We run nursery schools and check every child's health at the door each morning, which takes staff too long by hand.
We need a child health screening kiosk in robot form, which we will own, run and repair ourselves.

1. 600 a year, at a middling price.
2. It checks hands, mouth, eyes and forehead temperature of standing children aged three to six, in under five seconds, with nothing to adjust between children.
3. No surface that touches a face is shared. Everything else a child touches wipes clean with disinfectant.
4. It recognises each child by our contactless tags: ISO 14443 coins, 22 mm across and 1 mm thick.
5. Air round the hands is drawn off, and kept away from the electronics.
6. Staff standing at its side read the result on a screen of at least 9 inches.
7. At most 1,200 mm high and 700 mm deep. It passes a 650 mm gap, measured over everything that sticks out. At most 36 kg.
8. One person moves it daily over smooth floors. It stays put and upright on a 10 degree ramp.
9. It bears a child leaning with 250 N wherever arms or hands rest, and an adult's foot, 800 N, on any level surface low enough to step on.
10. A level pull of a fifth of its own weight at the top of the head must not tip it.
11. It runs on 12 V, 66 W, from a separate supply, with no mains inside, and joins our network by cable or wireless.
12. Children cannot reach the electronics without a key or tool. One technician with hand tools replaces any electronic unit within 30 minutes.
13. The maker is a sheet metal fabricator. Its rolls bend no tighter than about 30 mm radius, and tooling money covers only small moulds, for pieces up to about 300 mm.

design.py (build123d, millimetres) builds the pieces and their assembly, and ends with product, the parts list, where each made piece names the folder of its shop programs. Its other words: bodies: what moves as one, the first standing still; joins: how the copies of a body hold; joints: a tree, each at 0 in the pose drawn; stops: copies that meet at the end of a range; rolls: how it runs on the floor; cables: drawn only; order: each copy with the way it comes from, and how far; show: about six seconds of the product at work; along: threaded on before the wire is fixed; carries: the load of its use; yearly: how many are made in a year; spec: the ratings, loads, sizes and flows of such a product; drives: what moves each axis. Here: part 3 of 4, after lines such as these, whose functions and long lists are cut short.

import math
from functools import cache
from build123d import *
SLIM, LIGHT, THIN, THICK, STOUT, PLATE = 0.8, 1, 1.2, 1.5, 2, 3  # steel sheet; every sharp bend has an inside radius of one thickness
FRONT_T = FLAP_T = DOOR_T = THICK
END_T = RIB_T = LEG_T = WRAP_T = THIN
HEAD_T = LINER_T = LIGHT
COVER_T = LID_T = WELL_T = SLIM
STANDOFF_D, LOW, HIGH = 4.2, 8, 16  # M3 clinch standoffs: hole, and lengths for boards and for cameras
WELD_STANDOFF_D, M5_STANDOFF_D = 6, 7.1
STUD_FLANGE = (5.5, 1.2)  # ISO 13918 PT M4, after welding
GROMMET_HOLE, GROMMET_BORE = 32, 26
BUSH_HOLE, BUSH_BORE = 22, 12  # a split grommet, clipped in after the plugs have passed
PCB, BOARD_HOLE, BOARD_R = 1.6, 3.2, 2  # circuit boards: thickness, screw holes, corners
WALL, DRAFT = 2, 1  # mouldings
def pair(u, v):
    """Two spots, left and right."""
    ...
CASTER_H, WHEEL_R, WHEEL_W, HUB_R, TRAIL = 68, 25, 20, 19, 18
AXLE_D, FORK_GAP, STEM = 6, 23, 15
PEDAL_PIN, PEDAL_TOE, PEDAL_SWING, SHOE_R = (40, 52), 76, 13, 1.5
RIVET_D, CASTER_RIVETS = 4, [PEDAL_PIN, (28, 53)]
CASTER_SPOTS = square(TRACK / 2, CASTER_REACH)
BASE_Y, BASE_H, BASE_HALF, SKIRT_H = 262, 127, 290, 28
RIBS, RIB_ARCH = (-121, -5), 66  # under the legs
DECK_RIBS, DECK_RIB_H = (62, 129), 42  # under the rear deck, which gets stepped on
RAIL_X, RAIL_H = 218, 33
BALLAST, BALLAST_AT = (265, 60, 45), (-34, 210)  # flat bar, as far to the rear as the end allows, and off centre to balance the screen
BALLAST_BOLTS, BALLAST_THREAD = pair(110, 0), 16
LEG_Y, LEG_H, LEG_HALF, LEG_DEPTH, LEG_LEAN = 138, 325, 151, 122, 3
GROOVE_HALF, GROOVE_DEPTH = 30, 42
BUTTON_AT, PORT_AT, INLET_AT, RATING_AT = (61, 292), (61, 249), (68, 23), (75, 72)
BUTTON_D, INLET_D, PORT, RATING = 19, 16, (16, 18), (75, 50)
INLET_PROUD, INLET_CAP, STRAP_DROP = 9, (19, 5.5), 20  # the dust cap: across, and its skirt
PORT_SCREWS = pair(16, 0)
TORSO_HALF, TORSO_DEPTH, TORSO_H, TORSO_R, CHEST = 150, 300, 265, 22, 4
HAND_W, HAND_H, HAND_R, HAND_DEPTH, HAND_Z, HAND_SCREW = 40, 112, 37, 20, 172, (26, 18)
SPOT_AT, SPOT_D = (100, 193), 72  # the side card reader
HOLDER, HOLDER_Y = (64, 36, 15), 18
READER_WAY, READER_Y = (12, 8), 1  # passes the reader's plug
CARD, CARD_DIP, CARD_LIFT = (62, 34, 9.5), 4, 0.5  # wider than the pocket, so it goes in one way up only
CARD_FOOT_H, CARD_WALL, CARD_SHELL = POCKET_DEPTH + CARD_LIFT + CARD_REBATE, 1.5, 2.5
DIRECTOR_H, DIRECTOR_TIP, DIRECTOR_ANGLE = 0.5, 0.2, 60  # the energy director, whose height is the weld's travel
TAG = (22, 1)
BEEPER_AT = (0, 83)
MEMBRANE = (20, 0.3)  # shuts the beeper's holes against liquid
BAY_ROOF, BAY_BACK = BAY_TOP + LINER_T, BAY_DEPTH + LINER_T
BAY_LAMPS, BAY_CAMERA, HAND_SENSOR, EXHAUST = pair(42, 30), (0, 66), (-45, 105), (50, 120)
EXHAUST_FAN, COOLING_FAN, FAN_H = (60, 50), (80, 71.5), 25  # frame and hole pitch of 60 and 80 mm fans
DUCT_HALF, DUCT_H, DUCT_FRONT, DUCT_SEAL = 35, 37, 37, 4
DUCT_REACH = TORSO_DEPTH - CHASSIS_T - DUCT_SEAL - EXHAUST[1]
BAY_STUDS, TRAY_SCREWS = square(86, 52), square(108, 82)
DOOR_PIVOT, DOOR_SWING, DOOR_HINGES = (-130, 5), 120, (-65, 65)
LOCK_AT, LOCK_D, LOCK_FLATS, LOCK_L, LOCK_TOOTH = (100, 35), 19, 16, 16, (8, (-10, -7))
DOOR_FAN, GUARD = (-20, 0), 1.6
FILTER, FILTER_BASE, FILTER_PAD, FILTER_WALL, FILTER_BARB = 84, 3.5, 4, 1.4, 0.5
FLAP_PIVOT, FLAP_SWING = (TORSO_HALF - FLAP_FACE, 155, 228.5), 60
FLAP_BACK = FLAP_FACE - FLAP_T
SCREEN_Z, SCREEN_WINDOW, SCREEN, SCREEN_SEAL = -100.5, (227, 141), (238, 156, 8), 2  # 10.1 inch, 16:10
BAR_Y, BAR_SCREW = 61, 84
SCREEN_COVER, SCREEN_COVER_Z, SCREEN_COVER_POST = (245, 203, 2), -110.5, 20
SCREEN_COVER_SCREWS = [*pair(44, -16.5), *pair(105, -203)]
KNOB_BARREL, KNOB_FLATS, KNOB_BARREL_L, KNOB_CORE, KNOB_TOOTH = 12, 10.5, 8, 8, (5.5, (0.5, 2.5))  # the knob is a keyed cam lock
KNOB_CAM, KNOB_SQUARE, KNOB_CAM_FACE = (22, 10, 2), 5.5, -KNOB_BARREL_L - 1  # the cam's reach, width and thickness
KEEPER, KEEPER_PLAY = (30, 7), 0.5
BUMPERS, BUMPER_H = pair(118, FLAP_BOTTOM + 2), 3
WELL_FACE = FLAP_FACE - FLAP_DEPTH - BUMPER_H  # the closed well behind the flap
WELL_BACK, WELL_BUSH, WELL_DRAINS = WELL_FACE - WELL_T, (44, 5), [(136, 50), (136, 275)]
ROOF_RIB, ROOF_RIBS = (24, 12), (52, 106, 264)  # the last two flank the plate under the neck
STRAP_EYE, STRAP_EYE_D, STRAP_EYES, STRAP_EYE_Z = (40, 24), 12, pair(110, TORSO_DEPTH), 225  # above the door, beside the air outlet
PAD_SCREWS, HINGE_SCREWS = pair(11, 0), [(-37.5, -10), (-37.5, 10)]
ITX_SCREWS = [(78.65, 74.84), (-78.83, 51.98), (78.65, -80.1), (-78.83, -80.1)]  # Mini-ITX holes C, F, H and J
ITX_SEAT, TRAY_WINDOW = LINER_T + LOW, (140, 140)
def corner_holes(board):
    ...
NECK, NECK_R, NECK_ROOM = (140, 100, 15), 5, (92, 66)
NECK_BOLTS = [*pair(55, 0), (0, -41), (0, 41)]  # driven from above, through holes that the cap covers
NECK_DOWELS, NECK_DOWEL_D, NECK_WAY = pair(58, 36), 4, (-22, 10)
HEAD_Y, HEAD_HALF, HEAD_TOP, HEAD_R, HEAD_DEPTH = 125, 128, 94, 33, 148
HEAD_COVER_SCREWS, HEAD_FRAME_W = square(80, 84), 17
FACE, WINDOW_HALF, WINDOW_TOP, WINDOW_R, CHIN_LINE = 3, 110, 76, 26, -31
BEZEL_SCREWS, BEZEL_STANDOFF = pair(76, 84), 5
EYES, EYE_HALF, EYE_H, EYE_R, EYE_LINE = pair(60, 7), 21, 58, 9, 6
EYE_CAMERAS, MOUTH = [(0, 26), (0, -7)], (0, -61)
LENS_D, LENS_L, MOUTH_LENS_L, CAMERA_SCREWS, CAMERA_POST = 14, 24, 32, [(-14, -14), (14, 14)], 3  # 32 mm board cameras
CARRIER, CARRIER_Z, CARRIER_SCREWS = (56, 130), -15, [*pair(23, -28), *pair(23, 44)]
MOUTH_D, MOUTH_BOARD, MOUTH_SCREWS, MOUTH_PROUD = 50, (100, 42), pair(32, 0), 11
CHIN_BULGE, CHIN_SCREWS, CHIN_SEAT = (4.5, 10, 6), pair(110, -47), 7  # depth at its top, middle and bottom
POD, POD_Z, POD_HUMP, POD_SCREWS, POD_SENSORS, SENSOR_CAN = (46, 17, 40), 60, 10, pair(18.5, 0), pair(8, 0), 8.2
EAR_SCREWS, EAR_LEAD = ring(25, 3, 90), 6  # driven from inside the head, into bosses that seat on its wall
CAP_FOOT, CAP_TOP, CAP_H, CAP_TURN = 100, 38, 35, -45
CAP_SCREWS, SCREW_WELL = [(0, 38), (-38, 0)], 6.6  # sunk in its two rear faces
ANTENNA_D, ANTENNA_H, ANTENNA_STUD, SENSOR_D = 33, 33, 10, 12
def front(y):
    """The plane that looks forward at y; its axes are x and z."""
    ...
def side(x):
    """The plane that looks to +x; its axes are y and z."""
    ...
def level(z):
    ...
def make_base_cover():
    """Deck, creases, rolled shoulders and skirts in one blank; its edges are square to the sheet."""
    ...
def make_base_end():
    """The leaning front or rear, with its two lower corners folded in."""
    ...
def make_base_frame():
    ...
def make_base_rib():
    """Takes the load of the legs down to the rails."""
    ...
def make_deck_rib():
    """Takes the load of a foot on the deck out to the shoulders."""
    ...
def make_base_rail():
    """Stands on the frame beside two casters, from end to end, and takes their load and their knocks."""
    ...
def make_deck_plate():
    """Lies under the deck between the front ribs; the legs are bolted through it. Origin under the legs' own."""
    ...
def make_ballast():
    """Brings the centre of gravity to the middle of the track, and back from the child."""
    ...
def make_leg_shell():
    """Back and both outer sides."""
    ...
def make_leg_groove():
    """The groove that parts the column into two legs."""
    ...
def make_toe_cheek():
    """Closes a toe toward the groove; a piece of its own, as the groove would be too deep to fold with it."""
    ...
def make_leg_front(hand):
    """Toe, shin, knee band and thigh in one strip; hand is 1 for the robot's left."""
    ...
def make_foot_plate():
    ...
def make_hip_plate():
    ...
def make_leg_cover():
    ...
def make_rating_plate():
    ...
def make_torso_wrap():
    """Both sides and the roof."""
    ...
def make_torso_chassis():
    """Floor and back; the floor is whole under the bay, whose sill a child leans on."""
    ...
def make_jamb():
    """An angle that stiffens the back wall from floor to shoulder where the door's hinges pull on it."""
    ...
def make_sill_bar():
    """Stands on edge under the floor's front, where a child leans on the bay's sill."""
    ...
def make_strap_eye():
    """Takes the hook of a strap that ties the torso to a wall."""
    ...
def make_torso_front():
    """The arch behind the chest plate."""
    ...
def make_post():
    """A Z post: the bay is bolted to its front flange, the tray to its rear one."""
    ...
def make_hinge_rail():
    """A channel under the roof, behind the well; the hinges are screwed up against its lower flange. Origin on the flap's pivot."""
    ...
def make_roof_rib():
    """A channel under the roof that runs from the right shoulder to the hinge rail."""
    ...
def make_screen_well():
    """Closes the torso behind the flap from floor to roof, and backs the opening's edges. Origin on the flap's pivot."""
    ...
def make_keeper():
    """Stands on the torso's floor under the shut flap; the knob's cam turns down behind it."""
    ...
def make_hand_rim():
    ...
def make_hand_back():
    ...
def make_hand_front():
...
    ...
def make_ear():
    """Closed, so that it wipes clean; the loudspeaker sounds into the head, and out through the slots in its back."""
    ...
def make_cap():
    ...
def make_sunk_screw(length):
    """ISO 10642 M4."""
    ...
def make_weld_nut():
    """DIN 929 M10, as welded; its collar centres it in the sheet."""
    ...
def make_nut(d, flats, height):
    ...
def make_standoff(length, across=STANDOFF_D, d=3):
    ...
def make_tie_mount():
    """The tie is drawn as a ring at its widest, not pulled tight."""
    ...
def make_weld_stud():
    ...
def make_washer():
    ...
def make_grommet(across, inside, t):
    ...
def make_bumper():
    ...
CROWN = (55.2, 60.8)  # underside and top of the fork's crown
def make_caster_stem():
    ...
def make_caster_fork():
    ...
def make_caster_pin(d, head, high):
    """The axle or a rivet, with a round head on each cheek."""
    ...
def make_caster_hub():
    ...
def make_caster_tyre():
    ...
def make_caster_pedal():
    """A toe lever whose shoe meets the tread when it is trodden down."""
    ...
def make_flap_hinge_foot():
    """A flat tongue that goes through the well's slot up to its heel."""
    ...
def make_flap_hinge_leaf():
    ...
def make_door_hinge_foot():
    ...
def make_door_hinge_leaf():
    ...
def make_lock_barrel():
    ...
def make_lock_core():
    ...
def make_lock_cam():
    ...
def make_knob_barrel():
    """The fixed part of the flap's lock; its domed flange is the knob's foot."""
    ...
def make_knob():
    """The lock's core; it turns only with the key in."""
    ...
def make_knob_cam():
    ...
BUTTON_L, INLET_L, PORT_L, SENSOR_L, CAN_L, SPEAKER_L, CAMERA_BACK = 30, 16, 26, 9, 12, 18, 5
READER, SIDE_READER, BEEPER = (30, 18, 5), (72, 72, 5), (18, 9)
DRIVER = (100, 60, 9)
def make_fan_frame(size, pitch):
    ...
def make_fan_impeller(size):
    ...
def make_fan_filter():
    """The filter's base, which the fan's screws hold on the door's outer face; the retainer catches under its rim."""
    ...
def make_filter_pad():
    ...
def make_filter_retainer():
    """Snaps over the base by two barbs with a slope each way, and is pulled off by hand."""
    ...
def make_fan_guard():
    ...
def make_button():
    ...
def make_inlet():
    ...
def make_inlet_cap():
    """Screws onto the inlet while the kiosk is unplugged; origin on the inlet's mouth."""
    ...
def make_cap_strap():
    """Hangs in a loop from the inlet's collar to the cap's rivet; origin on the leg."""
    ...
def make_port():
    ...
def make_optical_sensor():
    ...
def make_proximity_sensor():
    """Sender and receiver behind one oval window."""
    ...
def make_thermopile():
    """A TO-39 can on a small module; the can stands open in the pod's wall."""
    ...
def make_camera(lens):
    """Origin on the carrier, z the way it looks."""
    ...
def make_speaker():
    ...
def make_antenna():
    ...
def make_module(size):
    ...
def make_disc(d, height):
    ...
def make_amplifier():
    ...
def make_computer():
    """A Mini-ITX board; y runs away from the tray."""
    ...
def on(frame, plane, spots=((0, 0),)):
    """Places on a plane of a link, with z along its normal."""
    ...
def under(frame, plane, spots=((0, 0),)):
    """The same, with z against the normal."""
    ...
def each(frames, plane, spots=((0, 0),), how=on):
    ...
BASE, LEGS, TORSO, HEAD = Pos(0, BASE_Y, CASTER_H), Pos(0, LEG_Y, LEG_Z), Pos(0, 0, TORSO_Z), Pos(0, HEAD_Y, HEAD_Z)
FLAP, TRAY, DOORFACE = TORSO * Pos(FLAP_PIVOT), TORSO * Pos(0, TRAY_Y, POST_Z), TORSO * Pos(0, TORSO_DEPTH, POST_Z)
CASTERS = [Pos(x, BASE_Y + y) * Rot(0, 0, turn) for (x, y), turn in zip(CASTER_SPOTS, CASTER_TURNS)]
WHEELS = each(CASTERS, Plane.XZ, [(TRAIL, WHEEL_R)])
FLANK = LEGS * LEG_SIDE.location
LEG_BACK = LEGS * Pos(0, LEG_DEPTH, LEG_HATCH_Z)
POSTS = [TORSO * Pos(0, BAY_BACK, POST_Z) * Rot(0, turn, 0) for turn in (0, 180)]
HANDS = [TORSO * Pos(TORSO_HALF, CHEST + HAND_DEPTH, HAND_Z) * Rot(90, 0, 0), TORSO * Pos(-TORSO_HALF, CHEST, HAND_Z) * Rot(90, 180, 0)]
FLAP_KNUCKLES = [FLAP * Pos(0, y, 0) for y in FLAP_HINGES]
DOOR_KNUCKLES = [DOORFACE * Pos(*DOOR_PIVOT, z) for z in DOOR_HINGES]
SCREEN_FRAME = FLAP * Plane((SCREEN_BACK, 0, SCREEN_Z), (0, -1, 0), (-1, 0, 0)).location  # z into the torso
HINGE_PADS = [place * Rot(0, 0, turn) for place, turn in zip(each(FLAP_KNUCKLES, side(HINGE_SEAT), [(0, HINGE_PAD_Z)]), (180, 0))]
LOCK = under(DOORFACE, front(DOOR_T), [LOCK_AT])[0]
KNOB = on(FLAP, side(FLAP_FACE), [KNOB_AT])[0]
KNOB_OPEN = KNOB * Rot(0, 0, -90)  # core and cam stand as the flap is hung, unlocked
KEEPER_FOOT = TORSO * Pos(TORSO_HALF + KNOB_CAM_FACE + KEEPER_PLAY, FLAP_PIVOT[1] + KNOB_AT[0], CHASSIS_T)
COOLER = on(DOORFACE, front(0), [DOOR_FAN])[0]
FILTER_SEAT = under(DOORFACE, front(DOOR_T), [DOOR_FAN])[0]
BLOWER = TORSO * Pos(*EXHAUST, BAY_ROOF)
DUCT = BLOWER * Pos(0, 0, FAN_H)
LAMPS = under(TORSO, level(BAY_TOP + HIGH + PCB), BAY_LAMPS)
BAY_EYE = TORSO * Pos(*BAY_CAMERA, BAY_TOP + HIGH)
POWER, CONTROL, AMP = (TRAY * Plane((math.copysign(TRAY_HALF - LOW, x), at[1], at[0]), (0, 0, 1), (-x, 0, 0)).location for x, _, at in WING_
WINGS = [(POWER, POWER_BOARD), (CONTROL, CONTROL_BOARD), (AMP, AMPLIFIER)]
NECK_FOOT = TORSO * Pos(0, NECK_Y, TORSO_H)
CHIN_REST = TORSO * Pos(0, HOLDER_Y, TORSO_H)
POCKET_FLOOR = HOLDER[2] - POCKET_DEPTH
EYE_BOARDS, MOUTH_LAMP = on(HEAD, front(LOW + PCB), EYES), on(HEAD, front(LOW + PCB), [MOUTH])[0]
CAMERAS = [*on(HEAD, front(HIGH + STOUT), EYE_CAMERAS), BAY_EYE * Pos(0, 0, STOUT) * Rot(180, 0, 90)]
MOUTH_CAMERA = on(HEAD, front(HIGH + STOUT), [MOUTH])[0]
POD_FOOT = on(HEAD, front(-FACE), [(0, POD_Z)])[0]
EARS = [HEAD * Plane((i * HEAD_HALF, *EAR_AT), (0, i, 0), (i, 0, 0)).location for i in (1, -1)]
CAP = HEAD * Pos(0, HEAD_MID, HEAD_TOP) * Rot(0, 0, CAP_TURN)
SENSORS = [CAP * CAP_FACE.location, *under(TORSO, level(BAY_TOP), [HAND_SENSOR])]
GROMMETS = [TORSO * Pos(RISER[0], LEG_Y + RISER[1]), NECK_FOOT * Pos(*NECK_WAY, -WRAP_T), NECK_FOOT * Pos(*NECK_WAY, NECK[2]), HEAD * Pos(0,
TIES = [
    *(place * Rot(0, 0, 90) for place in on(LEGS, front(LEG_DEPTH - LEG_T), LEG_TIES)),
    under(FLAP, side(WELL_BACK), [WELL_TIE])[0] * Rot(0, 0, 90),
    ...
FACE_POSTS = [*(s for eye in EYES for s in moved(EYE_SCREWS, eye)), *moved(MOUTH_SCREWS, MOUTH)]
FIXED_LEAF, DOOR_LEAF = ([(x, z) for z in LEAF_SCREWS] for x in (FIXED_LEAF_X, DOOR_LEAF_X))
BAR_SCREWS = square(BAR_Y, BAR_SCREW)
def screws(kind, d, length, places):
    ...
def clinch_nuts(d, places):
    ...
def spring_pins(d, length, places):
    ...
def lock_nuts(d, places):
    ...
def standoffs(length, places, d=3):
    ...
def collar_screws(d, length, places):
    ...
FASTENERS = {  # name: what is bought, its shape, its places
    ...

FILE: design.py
    "Door screw": screws("ISO7045", 3, 8, each(DOOR_KNUCKLES, front(DOOR_T + 2 - DOOR_PIVOT[1]), DOOR_LEAF, under)),
    "Cam screw": screws("ISO7045", 4, 8, under(LOCK, level(-LOCK_L - 4))),
    "Fan screw": ("ISO10642 M4x40", make_sunk_screw(40), on(FILTER_SEAT, level(FILTER_BASE), fan_holes(COOLING_FAN))),
    "Fan nut": lock_nuts(4, on(COOLER, level(FAN_H + GUARD), fan_holes(COOLING_FAN))),
    "Computer screw": screws("ISO7045", 3, 6, under(TRAY, front(ITX_SEAT + PCB), ITX_SCREWS)),
    "Board standoff": standoffs(LOW, [p for frame, size in WINGS for p in on(frame, level(-LOW), corner_holes(size))]),
    "Board screw": screws("ISO4762", 3, 6, [p for frame, size in WINGS for p in on(frame, level(PCB), corner_holes(size))]),
    "Neck nut": clinch_nuts(5, under(NECK_FOOT, level(-WRAP_T - PLATE), NECK_BOLTS)),
    "Neck screw": screws("ISO4762", 5, 30, on(NECK_FOOT, level(NECK[2] + HEAD_T + PLATE), NECK_BOLTS)),
    "Neck dowel": spring_pins(NECK_DOWEL_D, 20, on(NECK_FOOT, level(NECK[2] / 2 - 10), NECK_DOWELS)),
    "Face nut": clinch_nuts(3, under(HEAD, front(THIN), CHIN_SCREWS)),
    "Bezel standoff": standoffs(BEZEL_STANDOFF, on(HEAD, front(THIN), BEZEL_SCREWS)),
    "Bezel screw": collar_screws(3, 6, on(HEAD, front(THIN - BEZEL_STANDOFF), BEZEL_SCREWS)),
    "Chin screw": screws("ISO7045", 3, 12, on(HEAD, front(-CHIN_SEAT), CHIN_SCREWS)),
    "Face standoff": standoffs(LOW, under(HEAD, front(0), FACE_POSTS)),
    "Face board screw": screws("ISO7045", 3, 6, under(HEAD, front(LOW + PCB), FACE_POSTS)),
    "Carrier standoff": standoffs(HIGH, under(HEAD, front(0), CARRIER_SCREWS)),
    "Carrier screw": screws("ISO7045", 3, 6, under(HEAD, front(HIGH + STOUT), CARRIER_SCREWS)),
    "Camera screw": screws("ISO7045", 2, 8, each([MOUTH_CAMERA, *CAMERAS], level(-CAMERA_POST - PCB), CAMERA_SCREWS, under)),
    "Pod screw": screws("TAPPING", 2.9, 38, under(POD_FOOT, level(-FACE - THIN), POD_SCREWS)),
    "Ear screw": screws("TAPPING", 2.9, 16, each(EARS, level(-HEAD_T), EAR_SCREWS, under)),
    "Cap nut": clinch_nuts(3, under(CAP, level(-HEAD_T), CAP_SCREWS)),
    "Cap screw": screws("ISO7045", 3, 6, on(CAP, level(WALL), CAP_SCREWS)),
    "Head cover nut": clinch_nuts(3, on(HEAD, front(HEAD_DEPTH - COVER_T - THIN), HEAD_COVER_SCREWS)),
    "Head cover screw": screws("ISO7045", 3, 6, under(HEAD, front(HEAD_DEPTH), HEAD_COVER_SCREWS)),
}


def fit(name):
    _, shape, places = FASTENERS[name]
    return [place * shape for place in places]


def at(places, shape):
    return [place * shape for place in places]


if __name__ == "__main__":
    assembly = Compound(children=[
        BASE * make_base_cover(),  # Base cover-1
        *at([BASE, BASE * Rot(0, 0, 180)], make_base_end()),  # Base end
        BASE * make_base_frame(),  # Base frame-1
        *at([BASE * Pos(0, y, 0) for y in RIBS], make_base_rib()),  # Base rib
        *at([BASE * Pos(0, y, 0) for y in DECK_RIBS], make_deck_rib()),  # Deck rib
        *at(on(BASE, Plane.XY, pair(RAIL_X, 0)), make_base_rail()),  # Base rail
        LEGS * Pos(0, 0, -THICK - PLATE) * make_deck_plate(),  # Deck plate-1
        BASE * Pos(*BALLAST_AT, PLATE) * make_ballast(),  # Ballast-1
        *at(on(BASE, level(PLATE), CASTER_SPOTS), make_weld_nut()),  # Caster nut
        *at(CASTERS, make_caster_stem()),  # Caster stem
        *at(CASTERS, make_caster_fork()),  # Caster fork
        *at(WHEELS, make_caster_pin(AXLE_D, 11, 2)),  # Caster axle
        *at(each(CASTERS, Plane.XZ, CASTER_RIVETS), make_caster_pin(RIVET_D, 7, 1.5)),  # Caster rivet
        *at(WHEELS, make_caster_hub()),  # Caster hub
        *at(WHEELS, make_caster_tyre()),  # Caster tyre
        *at(CASTERS, make_caster_pedal()),  # Caster pedal
        LEGS * make_leg_shell(),  # Leg shell-1
        LEGS * make_leg_groove(),  # Leg groove-1
        *at([*on(LEGS, side(GROOVE_HALF)), *on(LEGS, side(-GROOVE_HALF - LEG_T))], make_toe_cheek()),  # Toe cheek
        LEGS * make_leg_front(1),  # Left leg front-1
        LEGS * make_leg_front(-1),  # Right leg front-1
        LEGS * make_foot_plate(),  # Foot plate-1
        LEGS * Pos(0, 0, LEG_H - PLATE) * make_hip_plate(),  # Hip plate-1
        *at(under(LEG_BACK, front(0)), make_leg_cover()),  # Leg cover
        FLANK * Pos(RATING_AT) * make_rating_plate(),  # Rating plate-1

        FLANK * Pos(BUTTON_AT) * make_button(),  # Power button-1
        *at(under(FLANK, level(-LEG_T), [BUTTON_AT]), make_nut(BUTTON_D, 22, 3)),  # Button nut
        FLANK * Pos(INLET_AT) * make_inlet(),  # Power inlet-1
        *at(under(FLANK, level(-LEG_T), [INLET_AT]), make_nut(INLET_D, 19, 3)),  # Inlet nut
        FLANK * Pos(*INLET_AT, INLET_PROUD) * make_inlet_cap(),  # Inlet cap-1
        FLANK * Pos(INLET_AT) * make_cap_strap(),  # Cap strap-1
        FLANK * Pos(*PORT_AT, -LEG_T) * make_port(),  # Network port-1
        TORSO * make_torso_wrap(),  # Torso wrap-1
        TORSO * make_torso_chassis(),  # Torso chassis-1
        *at(on(TORSO, front(CHEST + FRONT_T)), make_torso_front()),  # Torso front
        TORSO * make_jamb(),  # Jamb-1
        *at(under(TORSO, front(CHEST)), make_sill_bar()),  # Sill bar
        *at(on(TORSO, level(STRAP_EYE_Z), STRAP_EYES), make_strap_eye()),  # Strap eye
        *at(POSTS, make_post()),  # Post
        FLAP * make_hinge_rail(),  # Hinge rail-1
        *at(on(TORSO, level(TORSO_H - WRAP_T), [(0, y) for y in ROOF_RIBS]), make_roof_rib()),  # Roof rib
        NECK_FOOT * Pos(0, 0, -WRAP_T - PLATE) * make_roof_plate(),  # Roof plate-1
        FLAP * make_screen_well(),  # Screen well-1
        *at(on(KEEPER_FOOT, Plane.YZ, [(0, KEEPER[1] / 2)]), make_keeper()),  # Keeper
        *at(on(FLAP, side(WELL_BACK), [WELL_BUSH]), make_grommet(BUSH_HOLE, BUSH_BORE, WELL_T)),  # Well grommet
        *at(under(FLAP, side(WELL_FACE), BUMPERS), make_bumper()),  # Bumper
        *at(HANDS, make_hand_rim()),  # Hand rim
        *at([HANDS[0], HANDS[1] * Pos(0, 0, HAND_DEPTH - LIGHT)], make_hand_back()),  # Hand back
        *at([HANDS[0] * Pos(0, 0, HAND_DEPTH - THICK), HANDS[1]], make_hand_front()),  # Hand front
        *at([HANDS[0] * Pos(0, 0, HAND_DEPTH), HANDS[1] * Pos(0, 0, -CHEST)], make_hand_plate()),  # Hand plate
        *at(on(TORSO, front(CHEST)), make_chest_plate()),  # Chest plate
        *at(under(TORSO, side(-TORSO_HALF), [SPOT_AT]), make_reader_window()),  # Reader window
        *at(on(TORSO, side(WRAP_T - TORSO_HALF), [SPOT_AT]), make_module(SIDE_READER)),  # Side reader
        *at(under(CHIN_REST, level(HOLDER[2])), make_chin_holder()),  # Chin holder
        CHIN_REST * Pos(0, READER_Y) * make_holder_seal(),  # Holder seal-1
        CHIN_REST * Pos(0, 0, HOLDER[2] + CARD_LIFT + DIRECTOR_H) * make_chin_card(),  # Chin card-1
        *at(under(CHIN_REST, level(POCKET_FLOOR + CARD_FOOT_H)), make_card_base()),  # Card base
        *at(on(CHIN_REST, level(POCKET_FLOOR + CARD_WALL)), make_disc(*TAG)),  # Card tag
        *at(under(CHIN_REST, level(POCKET_FLOOR - WALL), [(0, READER_Y)]), make_module(READER)),  # Chin reader
        *at(under(TORSO, level(TORSO_H - WRAP_T), [BEEPER_AT]), make_disc(*MEMBRANE)),  # Beeper membrane
        *at(under(TORSO, level(TORSO_H - WRAP_T - MEMBRANE[1]), [BEEPER_AT]), make_disc(*BEEPER)),  # Beeper
        *at(GROMMETS, make_grommet(GROMMET_HOLE, GROMMET_BORE, STOUT)),  # Grommet
        *at(TIES, make_tie_mount()),  # Tie mount
        TORSO * make_bay_arch(),  # Bay arch-1
        TORSO * make_bay_floor(),  # Bay floor-1
        *at(each(POSTS, front(0), BAY_STUDS[1::2], under), make_weld_stud()),  # Bay stud
        *at(on(TORSO, level(BAY_ROOF), BAY_LAMPS), make_lamp_diffuser()),  # Lamp diffuser
        *at(LAMPS, make_lamp_board()),  # Lamp board
        BAY_EYE * make_bay_carrier(),  # Bay carrier-1
        BLOWER * make_fan_frame(*EXHAUST_FAN),  # Exhaust fan-1
        BLOWER * make_fan_impeller(EXHAUST_FAN[0]),  # Exhaust impeller-1
        DUCT * make_duct(),  # Duct-1
        DUCT * make_duct_lid(),  # Duct lid-1
        *at(on(DUCT, front(DUCT_REACH), [(0, DUCT_H / 2)]), make_duct_flange()),  # Duct flange
        *at(on(DUCT, front(DUCT_REACH + DUCT_SEAL), [(0, DUCT_H / 2)]), make_duct_seal()),  # Duct seal
        FLAP * make_flap(),  # Flap-1
        *at(HINGE_PADS, make_hinge_pad()),  # Hinge pad
        *at(under(FLAP, side(FLAP_BACK), SCREEN_COVER_SCREWS), make_standoff(SCREEN_COVER_POST, WELD_STANDOFF_D)),  # Cover standoff
        *at(on(FLAP, side(FLAP_BACK - SCREEN_COVER_POST - SCREEN_COVER[2])), make_screen_cover()),  # Screen cover
        *at(under(SCREEN_FRAME, Plane.XY, BAR_SCREWS), make_standoff(SCREEN[2] + SCREEN_SEAL, WELD_STANDOFF_D)),  # Screen standoff
        *at(FLAP_KNUCKLES, make_flap_hinge_foot()),  # Flap hinge foot
        *at(FLAP_KNUCKLES, make_flap_hinge_leaf()),  # Flap hinge leaf
        *at(on(SCREEN_FRAME, level(-SCREEN[2] - SCREEN_SEAL)), make_screen_seal()),  # Screen seal
        *at(under(SCREEN_FRAME, Plane.XY), make_module(SCREEN)),  # Touchscreen
        SCREEN_FRAME * make_module(DRIVER),  # Screen driver-1
        *at(on(SCREEN_FRAME, Plane.XY, pair(BAR_Y, 0)), make_screen_bar()),  # Screen bar
        KNOB * make_knob_barrel(),  # Knob barrel-1
        KNOB_OPEN * make_knob(),  # Knob-1
        KNOB_OPEN * make_knob_cam(),  # Knob cam-1
        *at(under(KNOB, level(-FLAP_T)), make_nut(KNOB_BARREL, 15, 2.5)),  # Knob nut
        DOORFACE * make_door(),  # Door-1
        *at(DOOR_KNUCKLES, make_door_hinge_foot()),  # Door hinge foot
        *at(DOOR_KNUCKLES, make_door_hinge_leaf()),  # Door hinge leaf
        LOCK * make_lock_barrel(),  # Lock barrel-1
        LOCK * make_lock_core(),  # Lock core-1
        LOCK * make_lock_cam(),  # Lock cam-1
        *at(under(LOCK, level(-DOOR_T)), make_nut(LOCK_D, 22, 3)),  # Lock nut
        FILTER_SEAT * make_fan_filter(),  # Fan filter-1
        FILTER_SEAT * Pos(0, 0, FILTER_BASE) * make_filter_pad(),  # Filter pad-1
        FILTER_SEAT * make_filter_retainer(),  # Filter retainer-1
        COOLER * make_fan_frame(*COOLING_FAN),  # Cooling fan-1
        COOLER * make_fan_impeller(COOLING_FAN[0]),  # Cooling impeller-1
        COOLER * Pos(0, 0, FAN_H) * make_fan_guard(),  # Fan guard-1
        TRAY * make_tray(),  # Tray-1
        *at(under(TRAY, front(LINER_T), ITX_SCREWS), make_standoff(LOW, WELD_STANDOFF_D)),  # Computer standoff
        TRAY * Pos(0, ITX_SEAT, 0) * make_computer(),  # Computer-1
        POWER * make_power_board(),  # Power board-1
        CONTROL * make_control_board(),  # Control board-1
        AMP * make_amplifier(),  # Amplifier-1
        NECK_FOOT * make_neck(),  # Neck-1
        HEAD * make_head_wrap(),  # Head wrap-1
        NECK_FOOT * Pos(0, 0, NECK[2] + HEAD_T) * make_head_plate(),  # Head plate-1
        *at(on(HEAD, front(THIN)), make_head_front()),  # Head front
        *at(on(HEAD, front(HEAD_DEPTH - COVER_T)), make_head_frame()),  # Head frame
        *at(on(HEAD, front(HEAD_DEPTH)), make_head_cover()),  # Head cover
        *at(on(HEAD, front(HIGH + STOUT)), make_head_carrier()),  # Head carrier
        *at(CAMERAS, make_camera(LENS_L)),  # Camera
        MOUTH_CAMERA * make_camera(MOUTH_LENS_L),  # Mouth camera-1
        *at(EYE_BOARDS, make_eye_board()),  # Eye board
        *at(under(HEAD, front(THIN), EYES), make_eye_baffle()),  # Eye baffle
        MOUTH_LAMP * make_mouth_board(),  # Mouth board-1
        *at(on(HEAD, front(0)), make_face_bezel()),  # Face bezel
        *at(on(HEAD, front(0)), make_face_window()),  # Face window
        *at(on(HEAD, front(0), EYES), make_eye_lens()),  # Eye lens
        *at(on(HEAD, front(0)), make_chin_cover()),  # Chin cover
        *at(on(HEAD, front(2 - MOUTH_PROUD), [MOUTH]), make_mouth_diffuser()),  # Mouth diffuser
        POD_FOOT * make_pod(),  # Pod-1
        POD_FOOT * Pos(*POD_SENSORS[1], POD[2] - WALL) * make_thermopile(),  # Thermopile-1
        POD_FOOT * Pos(*POD_SENSORS[0], POD[2] - WALL) * make_proximity_sensor(),  # Proximity sensor-1
        *at(EARS, make_ear()),  # Ear
        *at(each(EARS, level(-HEAD_T), how=under), make_speaker()),  # Speaker
        CAP * make_cap(),  # Cap-1
        CAP * Pos(0, 0, CAP_H) * make_antenna(),  # Antenna-1
        *at(under(CAP, level(CAP_H - WALL)), make_nut(ANTENNA_STUD, 14, 3)),  # Antenna nut
        SENSORS[0] * make_optical_sensor(),  # Light sensor-1
        SENSORS[1] * make_optical_sensor(),  # Hand sensor-1
        *at([*under(SENSORS[0], level(-WALL)), *under(SENSORS[1], level(-LINER_T))], make_nut(SENSOR_D, 15, 2.5)),  # Sensor nut
        *fit("Ballast screw"),  # Ballast screw
        *fit("Foot nut"),  # Foot nut
        *fit("Foot screw"),  # Foot screw
        *fit("Hip nut"),  # Hip nut
        *fit("Hip screw"),  # Hip screw
        *fit("Foot dowel"),  # Foot dowel
        *fit("Hip dowel"),  # Hip dowel
        *fit("Leg cover nut"),  # Leg cover nut
        *fit("Leg cover screw"),  # Leg cover screw
        *fit("Port screw"),  # Port screw
        *fit("Chest standoff"),  # Chest standoff
        *fit("Chest screw"),  # Chest screw
        *fit("Hand standoff"),  # Hand standoff
        *fit("Hand screw"),  # Hand screw
        *fit("Holder insert"),  # Holder insert
        *fit("Holder screw"),  # Holder screw
        *fit("Tray nut"),  # Tray nut
        *fit("Tray screw"),  # Tray screw
        *fit("Bay nut"),  # Bay nut
        *fit("Bay standoff"),  # Bay standoff
        *fit("Bay screw"),  # Bay screw
        *fit("Duct nut"),  # Duct nut
        *fit("Exhaust screw"),  # Exhaust screw
        *fit("Leaf screw"),  # Leaf screw
        *fit("Rail nut"),  # Rail nut
        *fit("Hinge screw"),  # Hinge screw
        *fit("Screen cover screw"),  # Screen cover screw
        *fit("Bar screw"),  # Bar screw
        *fit("Knob screw"),  # Knob screw
        *fit("Jamb nut"),  # Jamb nut
        *fit("Jamb screw"),  # Jamb screw
        *fit("Door nut"),  # Door nut
        *fit("Door screw"),  # Door screw
        *fit("Cam screw"),  # Cam screw
        *at(under(LOCK, level(-LOCK_L - 3)), make_washer()),  # Cam washer
        *fit("Fan screw"),  # Fan screw
        *fit("Fan nut"),  # Fan nut
        *fit("Computer screw"),  # Computer screw
        *fit("Board standoff"),  # Board standoff
        *fit("Board screw"),  # Board screw
        *fit("Neck nut"),  # Neck nut
        *fit("Neck screw"),  # Neck screw
        *fit("Neck dowel"),  # Neck dowel
        *fit("Face nut"),  # Face nut
        *fit("Bezel standoff"),  # Bezel standoff
        *fit("Bezel screw"),  # Bezel screw
        *fit("Chin screw"),  # Chin screw
        *fit("Face standoff"),  # Face standoff
        *fit("Face board screw"),  # Face board screw
        *fit("Carrier standoff"),  # Carrier standoff
        *fit("Carrier screw"),  # Carrier screw
        *fit("Camera screw"),  # Camera screw
        *fit("Pod screw"),  # Pod screw
        *fit("Ear screw"),  # Ear screw
        *fit("Cap nut"),  # Cap nut
        *fit("Cap screw"),  # Cap screw
        *fit("Head cover nut"),  # Head cover nut
        *fit("Head cover screw"),  # Head cover screw
    ])


# ================================================================ the product
def copies(name, count=None):
    return [f"{name}-{k + 1}" for k in range(count or len(FASTENERS[name][2]))]


def caster_rivets(k):
    return copies("Caster rivet", 8)[2 * k - 2:2 * k]


def made(name, material, finish, **more):
    return name, {"folder": name.lower().replace(" ", "_"), "material": material, "finish": finish, **more}


def bought(name, what, finish, material, grams, *threads):
    return name, {"bought": what, "finish": finish, "material": material, "grams": grams, **({"threads": list(threads)} if threads else {})}


def thread(male, d, pitch, start, end, spot=(0, 0)):
    return {"male": male, "d": d, "pitch": pitch, "from": [*spot, start], "to": [*spot, end]}


def point(frame, *local):
    return list((frame * Pos(*local)).position) if local else list(frame.position)


def way(frame, *local):
    """A direction of a frame, in the product."""
    return [round(v, 6) for v in (frame * Pos(*local)).position - frame.position]


def joined(names, other, how):
    return [[name, other, how] for name in names]


def put(names, direction=None, travel=30):
    return {"put": [names] if isinstance(names, str) else names, **({"from": direction, "travel": travel} if direction else {})}


def bring(names, *moves):
    """A step whose way out is several straight moves, each a direction and a length."""
    return {**put(names), "path": [[v * length for v in direction] for direction, length in moves]}


def drive_in(name, part=slice(None), travel=15, back=False):
    """Steps that bring fasteners straight in along their own axes, those of one direction together."""
    steps = {}
    for copy, place in list(zip(copies(name), FASTENERS[name][2]))[part]:
        steps.setdefault(tuple(way(place, 0, 0, -1 if back else 1)), []).append(copy)
    return [put(names, list(axis), travel) for axis, names in steps.items()]


def group(name, *steps):
    return {"group": name, "steps": list(steps)}


STEEL, BLUE, PINK, BLACK = "steel DC01", "#3f93d6 paint", "#f2a0c4 paint", "#2b2b2d paint"
UP, DOWN, FORE, AFT, LEFT, RIGHT = [0, 0, 1], [0, 0, -1], [0, -1, 0], [0, 1, 0], [1, 0, 0], [-1, 0, 0]  # left and right are the robot's
FLANK_OUT, FLANK_IN = way(FLANK, 0, 0, 1), way(FLANK, 0, 0, -1)
CASTER = "compact swivel castor 50 mm, 68 mm high, M10 stem, with toe brake, 100 kg"
TORQUE_HINGE = "concealed torque hinge 2 N m with 60 degree stop"
BUTT_HINGE = "butt hinge 36 mm with 120 degree stop"
CAM_LOCK = "cam lock 19 mm, quarter turn"
KNOB_LOCK = "keyed knob cam lock 12 mm, quarter turn"
TOUCHSCREEN = "touchscreen 10.1 inch with driver board, 12 V 6 W"
DUST_CAP = "screw-on dust cap GX16 with rubber strap"
SMALL_FAN, LARGE_FAN = "brushless fan motor 60 x 25 with impeller, 12 V 2 W", "brushless fan motor 80 x 25 with impeller, 12 V 2 W"

PIECES = dict([
    *(made(n, STEEL, BLUE) for n in ("Base cover", "Base end", "Base rib", "Deck rib", "Leg shell", "Leg groove", "Toe cheek", "Left leg front", "Right leg front", "Leg cover")),
    *(made(n, "mild steel S235", BLUE) for n in ("Base frame", "Base rail", "Deck plate", "Foot plate", "Hip plate")),
    made("Ballast", "mild steel S235", BLACK, threads=[thread(False, 8, 1.25, 0, BALLAST_THREAD, spot) for spot in BALLAST_BOLTS]),
    *(made(n, "mild steel S235", PINK) for n in ("Hinge rail", "Jamb", "Keeper", "Sill bar", "Strap eye", "Roof plate", "Head plate")),
    *(made(n, STEEL, PINK) for n in ("Torso wrap", "Torso chassis", "Torso front", "Post", "Roof rib", "Screen well", "Hand rim", "Hand back", "Hand front", "Door")),
    *(made(n, STEEL, PINK) for n in ("Head wrap", "Head front", "Head frame", "Head cover")),
    *(made(n, STEEL, "#0f62b4 paint") for n in ("Bay arch", "Bay floor")),
    *(made(n, STEEL, "zinc steel") for n in ("Tray", "Screen bar", "Bay carrier", "Head carrier")),
    *(made(n, STEEL, BLACK) for n in ("Flap", "Duct", "Duct lid", "Duct flange")),
    made("Hinge pad", "mild steel S235", BLACK, threads=[thread(False, 3, 0.5, 0, PLATE, spot) for spot in PAD_SCREWS]),
    made("Neck", "aluminium 6061-T6", PINK),
    made("Rating plate", "aluminium 5052-H32", "aluminium"),
    made("Chest plate", "PETG", "#f3f1ec plastic"),
    made("Hand plate", "PETG", "#6f8796 plastic"),
    made("Face bezel", "PETG", "#f2a0c4 plastic"),
    made("Face window", "PETG", "#0c0c0f plastic"),
    made("Eye lens", "PETG", "#ff7fc0 plastic"),
    made("Mouth diffuser", "PETG", "#f7f7f7 plastic"),
    made("Lamp diffuser", "PETG", "#f7f7f7 plastic"),
    made("Reader window", "PC", "#e6e419 plastic"),
    made("Chin cover", "ABS", "#d9deea plastic"),
    made("Pod", "ABS", "#1a1a1c plastic"),
    made("Ear", "ABS", "#e6e0cf plastic"),
    made("Cap", "ABS", "#6fb4ec plastic"),
    made("Chin holder", "ABS", "#f2a0c4 plastic"),
    *(made(n, "ABS", "#fafafa plastic") for n in ("Chin card", "Card base")),
    made("Screen cover", "ABS", "#1a1a1c plastic"),
    *(made(n, "foam", "dark grey plastic") for n in ("Duct seal", "Screen seal", "Holder seal", "Eye baffle")),
    *(made(n, "FR4", "green plastic") for n in ("Power board", "Control board", "Eye board", "Mouth board", "Lamp board")),
    bought("Caster stem", CASTER, "zinc steel", "steel", 65, thread(True, 10, 1.5, CASTER_H, CASTER_H + STEM)),
    bought("Caster fork", CASTER, "#1c1c1e paint", "steel", 110),
    bought("Caster axle", CASTER, "zinc steel", "steel", 8),
    bought("Caster rivet", CASTER, "zinc steel", "steel", 3),
    bought("Caster hub", CASTER, "#eeeeea plastic", "PA6", 25),
    bought("Caster tyre", CASTER, "black rubber", "TPU", 18),
    bought("Caster pedal", CASTER, "#45453f plastic", "PA6", 12),
    bought("Caster nut", "weld nut DIN 929 M10", "steel", "steel", 10, thread(False, 10, 1.5, 0, 8)),
    bought("Bay stud", "weld stud ISO 13918 PT M4x10", "steel", "steel", 1, thread(True, 4, 0.7, STUD_FLANGE[1], 10)),
    bought("Computer standoff", "weld standoff ISO 13918 M3, 6 x 8", "zinc steel", "steel", 1.4, thread(False, 3, 0.5, 0, LOW)),
    bought("Cover standoff", "weld standoff ISO 13918 M3, 6 x 20", "steel", "steel", 3.5, thread(False, 3, 0.5, 10, SCREEN_COVER_POST)),
    bought("Screen standoff", "weld standoff ISO 13918 M3, 6 x 10", "steel", "steel", 1.7, thread(False, 3, 0.5, 0, 10)),
    bought("Flap hinge foot", TORQUE_HINGE, "zinc steel", "steel", 45),
    bought("Flap hinge leaf", TORQUE_HINGE, "zinc steel", "steel", 18),
    bought("Door hinge foot", BUTT_HINGE, "stainless steel", "stainless steel 304", 13),
    bought("Door hinge leaf", BUTT_HINGE, "stainless steel", "stainless steel 304", 15),
    bought("Lock barrel", CAM_LOCK, "chrome", "zinc", 18, thread(True, LOCK_D, 1, -LOCK_L, 0)),
    bought("Lock core", CAM_LOCK, "chrome", "zinc", 17, thread(False, 4, 0.7, -LOCK_L - 2.9, -LOCK_L + 7)),
    bought("Lock cam", "cranked cam 30 mm with square hole", "zinc steel", "steel", 10),
    bought("Cam washer", "large washer ISO 7093 M4", "zinc steel", "steel", 0.8),
    bought("Lock nut", "panel nut M19x1", "zinc steel", "steel", 3, thread(False, LOCK_D, 1, 0, 3)),
    bought("Knob barrel", KNOB_LOCK, "chrome", "zinc", 9, thread(True, KNOB_BARREL, 1, -KNOB_BARREL_L, 0)),
    bought("Knob", KNOB_LOCK, "chrome", "zinc", 21, thread(False, 3, 0.5, KNOB_CAM_FACE - KNOB_CAM[2] + 0.1, KNOB_CAM_FACE + 6)),
    bought("Knob cam", f"straight cam {KNOB_CAM[0]} mm with square hole", "zinc steel", "steel", 4),
    bought("Knob nut", "panel nut M12x1", "zinc steel", "steel", 1.6, thread(False, KNOB_BARREL, 1, 0, 2.5)),
    bought("Power button", "lit push button 19 mm, momentary, 12 V", "#7d78ee plastic", "stainless steel 304", 18, thread(True, BUTTON_D, 1, -22, 0)),
    bought("Button nut", "unplated panel nut M19x1", "steel", "steel", 3, thread(False, BUTTON_D, 1, 0, 3)),
    bought("Power inlet", "panel socket GX16, 4 pins wired in pairs, 12 V 10 A", "chrome", "zinc", 12, thread(True, INLET_D, 1, -INLET_L, 0), thread(True, INLET_D, 1, 2, INLET_PROUD)),
    bought("Inlet nut", "unplated panel nut M16x1", "steel", "steel", 3, thread(False, INLET_D, 1, 0, 3)),
    bought("Inlet cap", DUST_CAP, "chrome", "zinc", 7, thread(False, INLET_D, 1, -INLET_CAP[1], 0)),
    bought("Cap strap", DUST_CAP, "black rubber", "rubber", 0.5),
    bought("Network port", "panel socket RJ45", "black plastic", "PVC", 16, *(thread(False, 3, 0.5, -8, 0, s) for s in PORT_SCREWS)),
    bought("Exhaust fan", SMALL_FAN, "black plastic", "PBT-GF30", 42),
    bought("Exhaust impeller", SMALL_FAN, "black plastic", "PBT-GF30", 18),
    bought("Cooling fan", LARGE_FAN, "black plastic", "PBT-GF30", 58),
    bought("Cooling impeller", LARGE_FAN, "black plastic", "PBT-GF30", 27),
    bought("Fan filter", "base of a three-piece fan filter 80 mm", "black plastic", "ABS", 9),
    bought("Filter pad", "washable open-cell filter pad 80 mm, 45 ppi", "dark grey plastic", "foam", 1),
    bought("Filter retainer", "snap-on retainer of a three-piece fan filter 80 mm", "black plastic", "ABS", 9),
    bought("Fan guard", "wire finger guard 80 mm", "chrome", "steel", 16),
    bought("Touchscreen", TOUCHSCREEN, "#323c55 plastic", "glass", 520),
    bought("Screen driver", TOUCHSCREEN, "#8c1d2a plastic", "FR4", 55),
    bought("Computer", "Mini-ITX computer with heat sink, memory, drive, and RS-232 and audio headers, 12 V 35 W", "#2f6b47 plastic", "FR4", 650),
    bought("Amplifier", "class D amplifier module 2 x 3 W, 12 V", "#27489c plastic", "FR4", 16),
    bought("Camera", "USB board camera 32 mm, 1080p, 120 degree lens, 5 V 1 W", "#3a3a3e plastic", "FR4", 14),
    bought("Mouth camera", "USB board camera 32 mm, 1080p, close-up lens, 5 V 1 W", "#3a3a3e plastic", "FR4", 16),
    bought("Thermopile", "infrared thermometer module, TO-39, 35 degrees, 3.3 V", "#55565a plastic", "FR4", 3),
    bought("Proximity sensor", "infrared proximity sensor module, 3.3 V", "#08080a plastic", "FR4", 3),
    bought("Light sensor", "ambient light sensor M12, 3.3 V", "#1c2230 plastic", "ABS", 3, thread(True, SENSOR_D, 1, -SENSOR_L, 0)),
    bought("Hand sensor", "reflex light sensor M12, 3.3 V", "#1c2230 plastic", "ABS", 3, thread(True, SENSOR_D, 1, -SENSOR_L, 0)),
    bought("Sensor nut", "panel nut M12x1", "black plastic", "PA6", 0.3, thread(False, SENSOR_D, 1, 0, 2.5)),
    bought("Chin reader", "USB card reader module ISO 14443 for mounting on metal, ferrite-backed coil, trimmed in place, 5 V", "#27489c plastic", "FR4", 7),
    bought("Side reader", "USB card reader module ISO 14443 with ferrite-backed 30 mm coil, trimmed in place, 5 V", "#27489c plastic", "FR4", 14),
    bought("Card tag", "coin tag ISO 14443, 22 mm, passive", "white plastic", "PVC", 0.5),
    bought("Tie mount", "adhesive tie mount 16 x 16 with cable tie", "white plastic", "PA6", 1),
    bought("Beeper", "piezo beeper 12 V", "black plastic", "ABS", 3),
    bought("Beeper membrane", "waterproof acoustic membrane 20 mm, polyester film, with an adhesive ring on each face", "#3a3a3e plastic", "PET", 0.1),
    bought("Speaker", "loudspeaker 40 mm with open basket, 4 ohm 3 W, with adhesive gasket", "#3a3a3e plastic", "steel", 28),
    bought("Antenna", "Wi-Fi stud antenna 2.4 GHz", "#3a3a3c plastic", "ABS", 18, thread(True, ANTENNA_STUD, 1, -12, 0)),
    bought("Antenna nut", "panel nut M10x1", "zinc steel", "steel", 2, thread(False, ANTENNA_STUD, 1, 0, 3)),
    bought("Grommet", "open grommet for a 32 mm hole in sheet to 2 mm", "black rubber", "rubber", 4),
    bought("Well grommet", f"split grommet for a {BUSH_HOLE} mm hole in sheet to 1 mm", "black rubber", "rubber", 2),
    ("Bumper", {"bought": f"FOOT 10x{BUMPER_H}"}),
    *((name, {"bought": what, **({"material": "spring steel", "finish": "blackened steel"} if "spring" in what else {})}) for name, (what, _, _) in FASTENERS.items()),
])
for name, grams, screwed in (
    ("Chest screw", 3, thread(True, 5, 0.8, -8, 0)),
    ("Hand screw", 0.8, thread(True, 3, 0.5, -6, 0)),
    ("Bezel screw", 0.8, thread(True, 3, 0.5, -6, 0)),
    ("Knob screw", 0.8, thread(True, 3, 0.5, -6, 0)),
    ("Bay nut", 1.2, thread(False, 4, 0.7, 0, 4.65)),
):
    PIECES |= [bought(name, FASTENERS[name][0], "zinc steel", "steel", grams, screwed)]

BODIES = {
    "body": [],
    "flap": ["Flap-1", "Screen seal-1", "Touchscreen-1", "Screen driver-1", "Knob barrel-1", "Knob nut-1", *copies("Hinge pad", 2), *copies("Leaf screw"),
             "Screen cover-1", *copies("Cover standoff", 4), *copies("Screen cover screw"),
             *copies("Screen standoff", 4), *copies("Screen bar", 2), *copies("Bar screw"), *copies("Flap hinge leaf", 2), "Tie mount-5"],
    "knob": ["Knob-1", "Knob cam-1", "Knob screw-1"],
    "door": ["Door-1", "Lock barrel-1", "Lock nut-1", "Fan filter-1", "Filter pad-1", "Filter retainer-1", "Cooling fan-1", "Fan guard-1", *copies("Door hinge leaf", 2),
             *copies("Door nut"), *copies("Door screw"), *copies("Fan screw"), *copies("Fan nut"), "Tie mount-6"],
    "lock core": ["Lock core-1", "Lock cam-1", "Cam washer-1", "Cam screw-1"],
    "exhaust impeller": ["Exhaust impeller-1"],
    "cooling impeller": ["Cooling impeller-1"],
    "chin card": ["Chin card-1", "Card base-1", "Card tag-1"],
}
JOINTS = [
    {"name": "screen", "type": "hinge", "on": "body", "moves": "flap", "at": point(FLAP), "axis": FORE, "range": [0, FLAP_SWING],
     "holds_by": ["Flap hinge foot-1", "Flap hinge leaf-1"]},  # both hinges hold it alike
    {"name": "screen lock", "type": "hinge", "on": "flap", "moves": "knob", "at": point(KNOB), "axis": LEFT, "range": [0, 90],
     "holds_by": ["Knob barrel-1", "Knob-1"]},  # at 90 the cam stands behind the keeper, and only there does the key come out
    {"name": "door", "type": "hinge", "on": "body", "moves": "door", "at": point(DOORFACE, *DOOR_PIVOT, 0), "axis": UP, "range": [0, DOOR_SWING],
     "after": {"lock": 90}, "holds_by": "hand"},
    {"name": "lock", "type": "hinge", "on": "door", "moves": "lock core", "at": point(LOCK), "axis": FORE, "range": [0, 90],
     "holds_by": ["Lock barrel-1", "Lock core-1"]},
    {"name": "exhaust", "type": "hinge", "on": "body", "moves": "exhaust impeller", "at": point(BLOWER, 0, 0, FAN_H / 2), "axis": DOWN},  # draws from the bay and blows into the duct
    {"name": "cooling", "type": "hinge", "on": "door", "moves": "cooling impeller", "at": point(COOLER, 0, 0, FAN_H / 2), "axis": AFT},  # draws through the filter and blows onto the computer
    {"name": "card", "type": "slide", "on": "body", "moves": "chin card", "at": point(CHIN_REST), "axis": UP, "range": [0, 30], "loose": True},
]
STOPS = [
    {"joint": "screen", "at": 0, "between": ["Flap-1", "Bumper-1"]},
    {"joint": "screen", "at": FLAP_SWING, "between": ["Flap hinge leaf-1", "Flap hinge foot-1"]},
    *({"joint": "screen lock", "at": turn, "between": ["Knob-1", "Knob barrel-1"]} for turn in (0, 90)),
    {"joint": "door", "at": 0, "between": ["Door-1", "Torso chassis-1"]},
    {"joint": "door", "at": DOOR_SWING, "between": ["Door hinge leaf-1", "Door hinge foot-1"]},
    *({"joint": "lock", "at": turn, "between": ["Lock core-1", "Lock barrel-1"]} for turn in (0, 90)),
]
for k, caster in enumerate(CASTERS, 1):
    BODIES |= {f"fork {k}": [f"Caster fork-{k}", f"Caster axle-{k}", *caster_rivets(k)], f"wheel {k}": [f"Caster hub-{k}", f"Caster tyre-{k}"], f"pedal {k}": [f"Caster pedal-{k}"]}
    JOINTS += [
        {"name": f"swivel {k}", "type": "hinge", "on": "body", "moves": f"fork {k}", "at": point(caster, 0, 0, sum(CROWN) / 2), "axis": UP},
        {"name": f"wheel {k}", "type": "hinge", "on": f"fork {k}", "moves": f"wheel {k}", "at": point(caster, TRAIL, 0, WHEEL_R), "axis": way(caster, 0, 1, 0)},
        {"name": f"brake {k}", "type": "hinge", "on": f"fork {k}", "moves": f"pedal {k}", "at": point(caster, PEDAL_PIN[0], 0, PEDAL_PIN[1]),
         "axis": way(caster, 0, 1, 0), "range": [0, PEDAL_SWING], "holds_by": [f"Caster fork-{k}", f"Caster pedal-{k}"]},
    ]
    STOPS += [
        {"joint": f"brake {k}", "at": 0, "between": [f"Caster pedal-{k}", f"Caster fork-{k}"]},
        {"joint": f"brake {k}", "at": PEDAL_SWING, "between": [f"Caster pedal-{k}", f"Caster tyre-{k}"]},
    ]

JOINS = [
    # Outside seams are TIG welded and dressed, laps are spot welded, studs and nuts are stud and projection welded.
    *joined(["Base end-1", "Base end-2", "Base frame-1", "Deck plate-1", *copies("Base rib", 2), *copies("Deck rib", 2)], "Base cover-1", "weld"),
    *(join for rib in copies("Base rib", 2) for join in joined(copies("Base rail", 2), rib, "weld")),
    *joined(copies("Base rib", 2), "Deck plate-1", "weld"),
    *joined(["Base end-1", "Base end-2", *copies("Base rail", 2), *copies("Base rib", 2), *copies("Caster nut", 4)], "Base frame-1", "weld"),
    *joined(["Foot plate-1", "Hip plate-1", "Left leg front-1", "Right leg front-1"], "Leg shell-1", "weld"),

    *joined(["Button nut-1", "Inlet nut-1"], "Leg shell-1", "weld"),  # tacked on before the column is closed, so that button and inlet screw in from outside
    *joined(["Foot plate-1", "Hip plate-1", "Left leg front-1", "Right leg front-1", *copies("Toe cheek", 2)], "Leg groove-1", "weld"),
    ["Toe cheek-1", "Left leg front-1", "weld"],
    ["Toe cheek-2", "Right leg front-1", "weld"],
    *joined(["Torso wrap-1", "Torso front-1", "Screen well-1", "Jamb-1", "Keeper-1", "Sill bar-1", *copies("Strap eye", 2), *copies("Post", 2)], "Torso chassis-1", "weld"),
    *joined(["Torso front-1", "Screen well-1", "Hinge rail-1", "Jamb-1", "Roof plate-1", *copies("Roof rib", 3), *copies("Hand rim", 2)], "Torso wrap-1", "weld"),
    *joined(copies("Roof rib", 3)[1:], "Roof plate-1", "weld"),
    *joined(["Torso front-1", "Torso chassis-1", "Screen well-1", *copies("Roof rib", 3)], "Hinge rail-1", "weld"),
    *([f"Hand {plate}-{k}", f"Hand rim-{k}", "weld"] for k in (1, 2) for plate in ("back", "front")),
    *joined(["Bay arch-1", *copies("Bay stud", 4)], "Bay floor-1", "weld"),
    *joined(["Duct lid-1", "Duct flange-1"], "Duct-1", "weld"),
    ["Duct flange-1", "Duct lid-1", "weld"],
    *joined([*copies("Hinge pad", 2), *copies("Screen standoff", 4), *copies("Cover standoff", 4)], "Flap-1", "weld"),
    *joined(copies("Computer standoff", 4), "Tray-1", "weld"),
    *joined(["Head front-1", "Head frame-1", "Head plate-1"], "Head wrap-1", "weld"),
    ["Card base-1", "Chin card-1", "weld"],  # ultrasonic; the shell is drawn standing on the energy director, before the weld sinks it onto the rim
    # Clinch nuts and standoffs hold by the sheet that flows into their grooves, spring pins by their spring; inserts are set hot.
    *joined(copies("Holder insert"), "Chin holder-1", "press"),
    *joined(copies("Rail nut"), "Hinge rail-1", "press"),
    *joined(copies("Foot nut") + copies("Foot dowel"), "Foot plate-1", "press"),
    *joined(copies("Hip dowel"), "Hip plate-1", "press"),
    *joined(copies("Hip nut"), "Torso chassis-1", "press"),
    *joined(copies("Leg cover nut"), "Leg shell-1", "press"),
    *joined(copies("Chest standoff"), "Torso front-1", "press"),
    *([f"Hand standoff-{k}", f"Hand front-{k}", "press"] for k in (1, 2)),
    *joined(copies("Neck nut"), "Roof plate-1", "press"),
    *([nut, f"Post-{k // 2 + 1}", "press"] for k, nut in enumerate(copies("Tray nut"))),
    *joined(copies("Jamb nut"), "Jamb-1", "press"),
    *joined(copies("Bay standoff"), "Bay arch-1", "press"),
    *joined(copies("Duct nut"), "Duct-1", "press"),
    *joined(copies("Door nut"), "Door-1", "press"),
    *joined(copies("Board standoff"), "Tray-1", "press"),
    *joined(copies("Neck dowel"), "Neck-1", "press"),
    *joined(copies("Cap nut"), "Head wrap-1", "press"),
    *joined(copies("Face nut") + copies("Face standoff") + copies("Carrier standoff") + copies("Bezel standoff"), "Head front-1", "press"),
    *joined(copies("Head cover nut"), "Head frame-1", "press"),
    # Adhesive tape and adhesive backs.
    ["Rating plate-1", "Leg shell-1", "glue"],
    ["Chest plate-1", "Torso front-1", "glue"],  # removable tape; the standoffs carry it, and the screws' collars keep it on
    *([f"Hand plate-{k}", f"Hand front-{k}", "glue"] for k in (1, 2)),  # likewise
    *joined(["Reader window-1", "Side reader-1", "Holder seal-1", "Beeper membrane-1"], "Torso wrap-1", "glue"),
    ["Beeper-1", "Beeper membrane-1", "glue"],
    ["Chin reader-1", "Chin holder-1", "glue"],
    ["Card tag-1", "Card base-1", "glue"],
    *([f"Tie mount-{k}", wall, "glue"] for k, wall in enumerate(("Leg shell-1", "Leg shell-1", "Screen well-1", "Torso chassis-1", "Flap-1", "Door-1"), 1)),
    *joined(copies("Bumper", 2), "Screen well-1", "glue"),
    *joined(copies("Lamp diffuser", 2), "Bay arch-1", "glue"),
    ["Duct seal-1", "Torso chassis-1", "glue"],
    ["Screen seal-1", "Flap-1", "glue"],
    ["Screen driver-1", "Touchscreen-1", "glue"],
    *joined(["Face window-1", "Face bezel-1", *copies("Eye lens", 2), *copies("Eye baffle", 2)], "Head front-1", "glue"),
    ["Mouth diffuser-1", "Chin cover-1", "glue"],
    *joined(["Thermopile-1", "Proximity sensor-1"], "Pod-1", "glue"),
    *joined(copies("Speaker", 2), "Head wrap-1", "glue"),
    *([f"Grommet-{k}", sheet, "snap"] for k, sheet in enumerate(("Torso chassis-1", "Torso wrap-1", "Head wrap-1", "Head wrap-1"), 1)),
    ["Well grommet-1", "Screen well-1", "snap"],
    ["Filter retainer-1", "Fan filter-1", "snap"],
]

# Each weldment is powder coated before a bought part goes into it, and the leads are laid and plugged as their ends come in
ORDER = [
    group("frame", put("Base frame-1"), put(copies("Caster nut", 4), UP), put(copies("Base rail", 2), UP), put(copies("Base rib", 2), UP, 40), put("Deck plate-1", UP)),
    group("base", put("Base cover-1"), put(copies("Deck rib", 2), DOWN), put("@frame", DOWN), put("Base end-1", FORE), put("Base end-2", AFT),
          bring("Ballast-1", (FORE, 100), (LEFT, -BALLAST_AT[0]), (DOWN, 60)), *drive_in("Ballast screw", travel=20),
          *(put([f"Caster {part}-{k}" for part in ("stem", "fork", "axle", "hub", "tyre", "pedal")] + caster_rivets(k), DOWN) for k in (1, 2, 3, 4))),
    group("foot", put("Foot plate-1"), *drive_in("Foot nut")),
    group("legs", put("Leg shell-1"), *drive_in("Leg cover nut"), put(["Button nut-1", "Inlet nut-1"], FLANK_IN), put("@foot", FORE, 170), put("Hip plate-1", UP),
          put("Leg groove-1", FORE, 90), put(copies("Toe cheek", 2), FORE), put(["Left leg front-1", "Right leg front-1"], FORE, 50),
          *drive_in("Foot dowel", back=True), *drive_in("Hip dowel")),
    *(group(f"post {k}", put(f"Post-{k}"), *drive_in("Tray nut", slice(2 * k - 2, 2 * k))) for k in (1, 2)),
    *(group(f"hand {k}", put(f"Hand front-{k}"), *drive_in("Hand standoff", slice(k - 1, k), back=True), put(f"Hand rim-{k}", AFT), put(f"Hand back-{k}", AFT)) for k in (1, 2)),
    group("rail", put("Hinge rail-1"), *drive_in("Rail nut", travel=5)),
    group("roof plate", put("Roof plate-1"), *drive_in("Neck nut")),
    group("wrap", put("Torso wrap-1"), put("@roof plate", DOWN), put("Screen well-1", DOWN), put(copies("Roof rib", 3), DOWN), put("@rail", DOWN, 270),
          put("@hand 1", LEFT), put("@hand 2", RIGHT)),
    group("arch", put("Torso front-1"), *drive_in("Chest standoff", back=True)),
    group("jamb", put("Jamb-1"), *drive_in("Jamb nut")),
    group("flap", put("Flap-1"), put(copies("Hinge pad", 2), UP), put(copies("Screen standoff", 4) + copies("Cover standoff", 4), RIGHT),
          *(put([f"Flap hinge foot-{k}", f"Flap hinge leaf-{k}"], RIGHT) for k in (1, 2)), *drive_in("Leaf screw"),
          put(["Knob barrel-1", "Knob-1"], LEFT), put("Knob nut-1", RIGHT), put("Knob cam-1", RIGHT), *drive_in("Knob screw"),
          put("Screen seal-1", RIGHT), put(["Touchscreen-1", "Screen driver-1"], RIGHT), put(copies("Screen bar", 2), RIGHT), *drive_in("Bar screw"), put("Tie mount-5", RIGHT),
          put("Screen cover-1", RIGHT, 50), *drive_in("Screen cover screw")),
    put("Torso chassis-1"),
    *drive_in("Hip nut"),
    put("@jamb", FORE),
    put(["@post 1", "@post 2"], UP),
    put("Keeper-1", UP),
    put("@wrap", UP, 270),
    put("@arch", FORE),
    put("Sill bar-1", DOWN),
    put(copies("Strap eye", 2), AFT),
    put(["Grommet-1", "Grommet-2"], UP),
    put(["Well grommet-1", *copies("Bumper", 2)], LEFT, 10),
    put("Duct seal-1", FORE),
    bring("Beeper membrane-1", (DOWN, 100), (FORE, 110)),
    bring("Beeper-1", (DOWN, 100), (FORE, 110)),
    put("Holder seal-1", UP),
    group("chin rest", put("Chin holder-1"), *drive_in("Holder insert"), put("Chin reader-1", DOWN)),
    put("@chin rest", UP),
    *drive_in("Holder screw", travel=TORSO_H + 15),
    put("Tie mount-4", UP),
    bring("Side reader-1", (LEFT, 145), (DOWN, 60), (FORE, 150)),
    put("Reader window-1", RIGHT),
    put("@flap", LEFT, 60),
    *drive_in("Hinge screw", travel=245),
    put("@legs", DOWN),
    *drive_in("Hip screw", travel=LEG_H + 15),
    put("@base", DOWN),
    *drive_in("Foot screw", travel=BASE_H + 15),
    put(["Power button-1", "Power inlet-1", "Rating plate-1"], FLANK_OUT, 40),
    put(["Inlet cap-1", "Cap strap-1"], FLANK_OUT),
    bring("Network port-1", (FLANK_IN, 90), (AFT, 100)),
    *drive_in("Port screw"),
    bring(copies("Tie mount", 2), (FORE, 15), (RIGHT, 70), (AFT, 60)),
    group("face plate", put("Head front-1"), *drive_in("Face nut"), *drive_in("Bezel standoff", back=True), *drive_in("Face standoff", back=True),
          *drive_in("Carrier standoff", travel=20, back=True)),
    group("head frame", put("Head frame-1"), *drive_in("Head cover nut")),
    group("cameras", put("Head carrier-1"), put(["Camera-1", "Camera-2", "Mouth camera-1"], AFT, 35), *drive_in("Camera screw", slice(0, 6))),
    group("pod", put("Pod-1"), put(["Thermopile-1", "Proximity sensor-1"], AFT, 45)),
    group("cap", put("Cap-1"), put("Antenna-1", UP), put("Antenna nut-1", DOWN), put("Light sensor-1", way(SENSORS[0], 0, 0, 1)), put("Sensor nut-1", way(SENSORS[0], 0, 0, -1))),
    group("head", put("Head wrap-1"), *drive_in("Cap nut"), bring("Head plate-1", (UP, 10), (AFT, 150)), put("@face plate", FORE), put("@head frame", AFT),
          put("Grommet-3", DOWN), put("Grommet-4", UP), put("Ear-1", LEFT), put("Ear-2", RIGHT),
          bring(copies("Ear screw")[:3], (RIGHT, 40), (AFT, 120)), bring(copies("Ear screw")[3:], (LEFT, 40), (AFT, 120)),
          bring("Speaker-1", (RIGHT, 40), (AFT, 120)), bring("Speaker-2", (LEFT, 40), (AFT, 120)),
          put("Face window-1", FORE), put(copies("Eye lens", 2), FORE), put("Face bezel-1", FORE), *drive_in("Bezel screw"), put("@pod", FORE), *drive_in("Pod screw", travel=45),
          put("Chin cover-1", FORE), *drive_in("Chin screw"), put("Mouth diffuser-1", FORE), put(copies("Eye baffle", 2), AFT),
          bring(["Eye board-1", "Eye board-2", "Mouth board-1"], (AFT, 15), (UP, 15), (AFT, 150)), *drive_in("Face board screw"),
          bring("@cameras", (AFT, 32), (UP, 15), (AFT, 150)), *drive_in("Carrier screw")),
    group("neck", put("Neck-1"), *drive_in("Neck dowel", travel=20)),
    put("@neck", UP),
    put("@head", UP),
    *drive_in("Neck screw", travel=2 * HEAD_TOP + 30),
    put("@cap", UP),
    *drive_in("Cap screw", travel=30),
    group("duct", put("Duct-1"), *drive_in("Duct nut"), put("Duct lid-1", UP), put("Duct flange-1", AFT)),
    group("bay camera", put("Bay carrier-1"), put("Camera-3", UP), *drive_in("Camera screw", slice(6, 8))),
    group("liner", put("Bay floor-1"), put(copies("Bay stud", 4), AFT)),
    group("bay", put("Bay arch-1"), *drive_in("Bay standoff", travel=20, back=True), put("@liner", AFT, 160),
          put(copies("Lamp diffuser", 2), UP), put(copies("Lamp board", 2), UP), put("@bay camera", UP), *drive_in("Bay screw"),
          put("Hand sensor-1", DOWN), put("Sensor nut-2", UP), put(["Exhaust fan-1", "Exhaust impeller-1"], UP), put("@duct", UP), *drive_in("Exhaust screw", travel=35)),
    put("@bay", FORE, 300),
    *drive_in("Bay nut"),
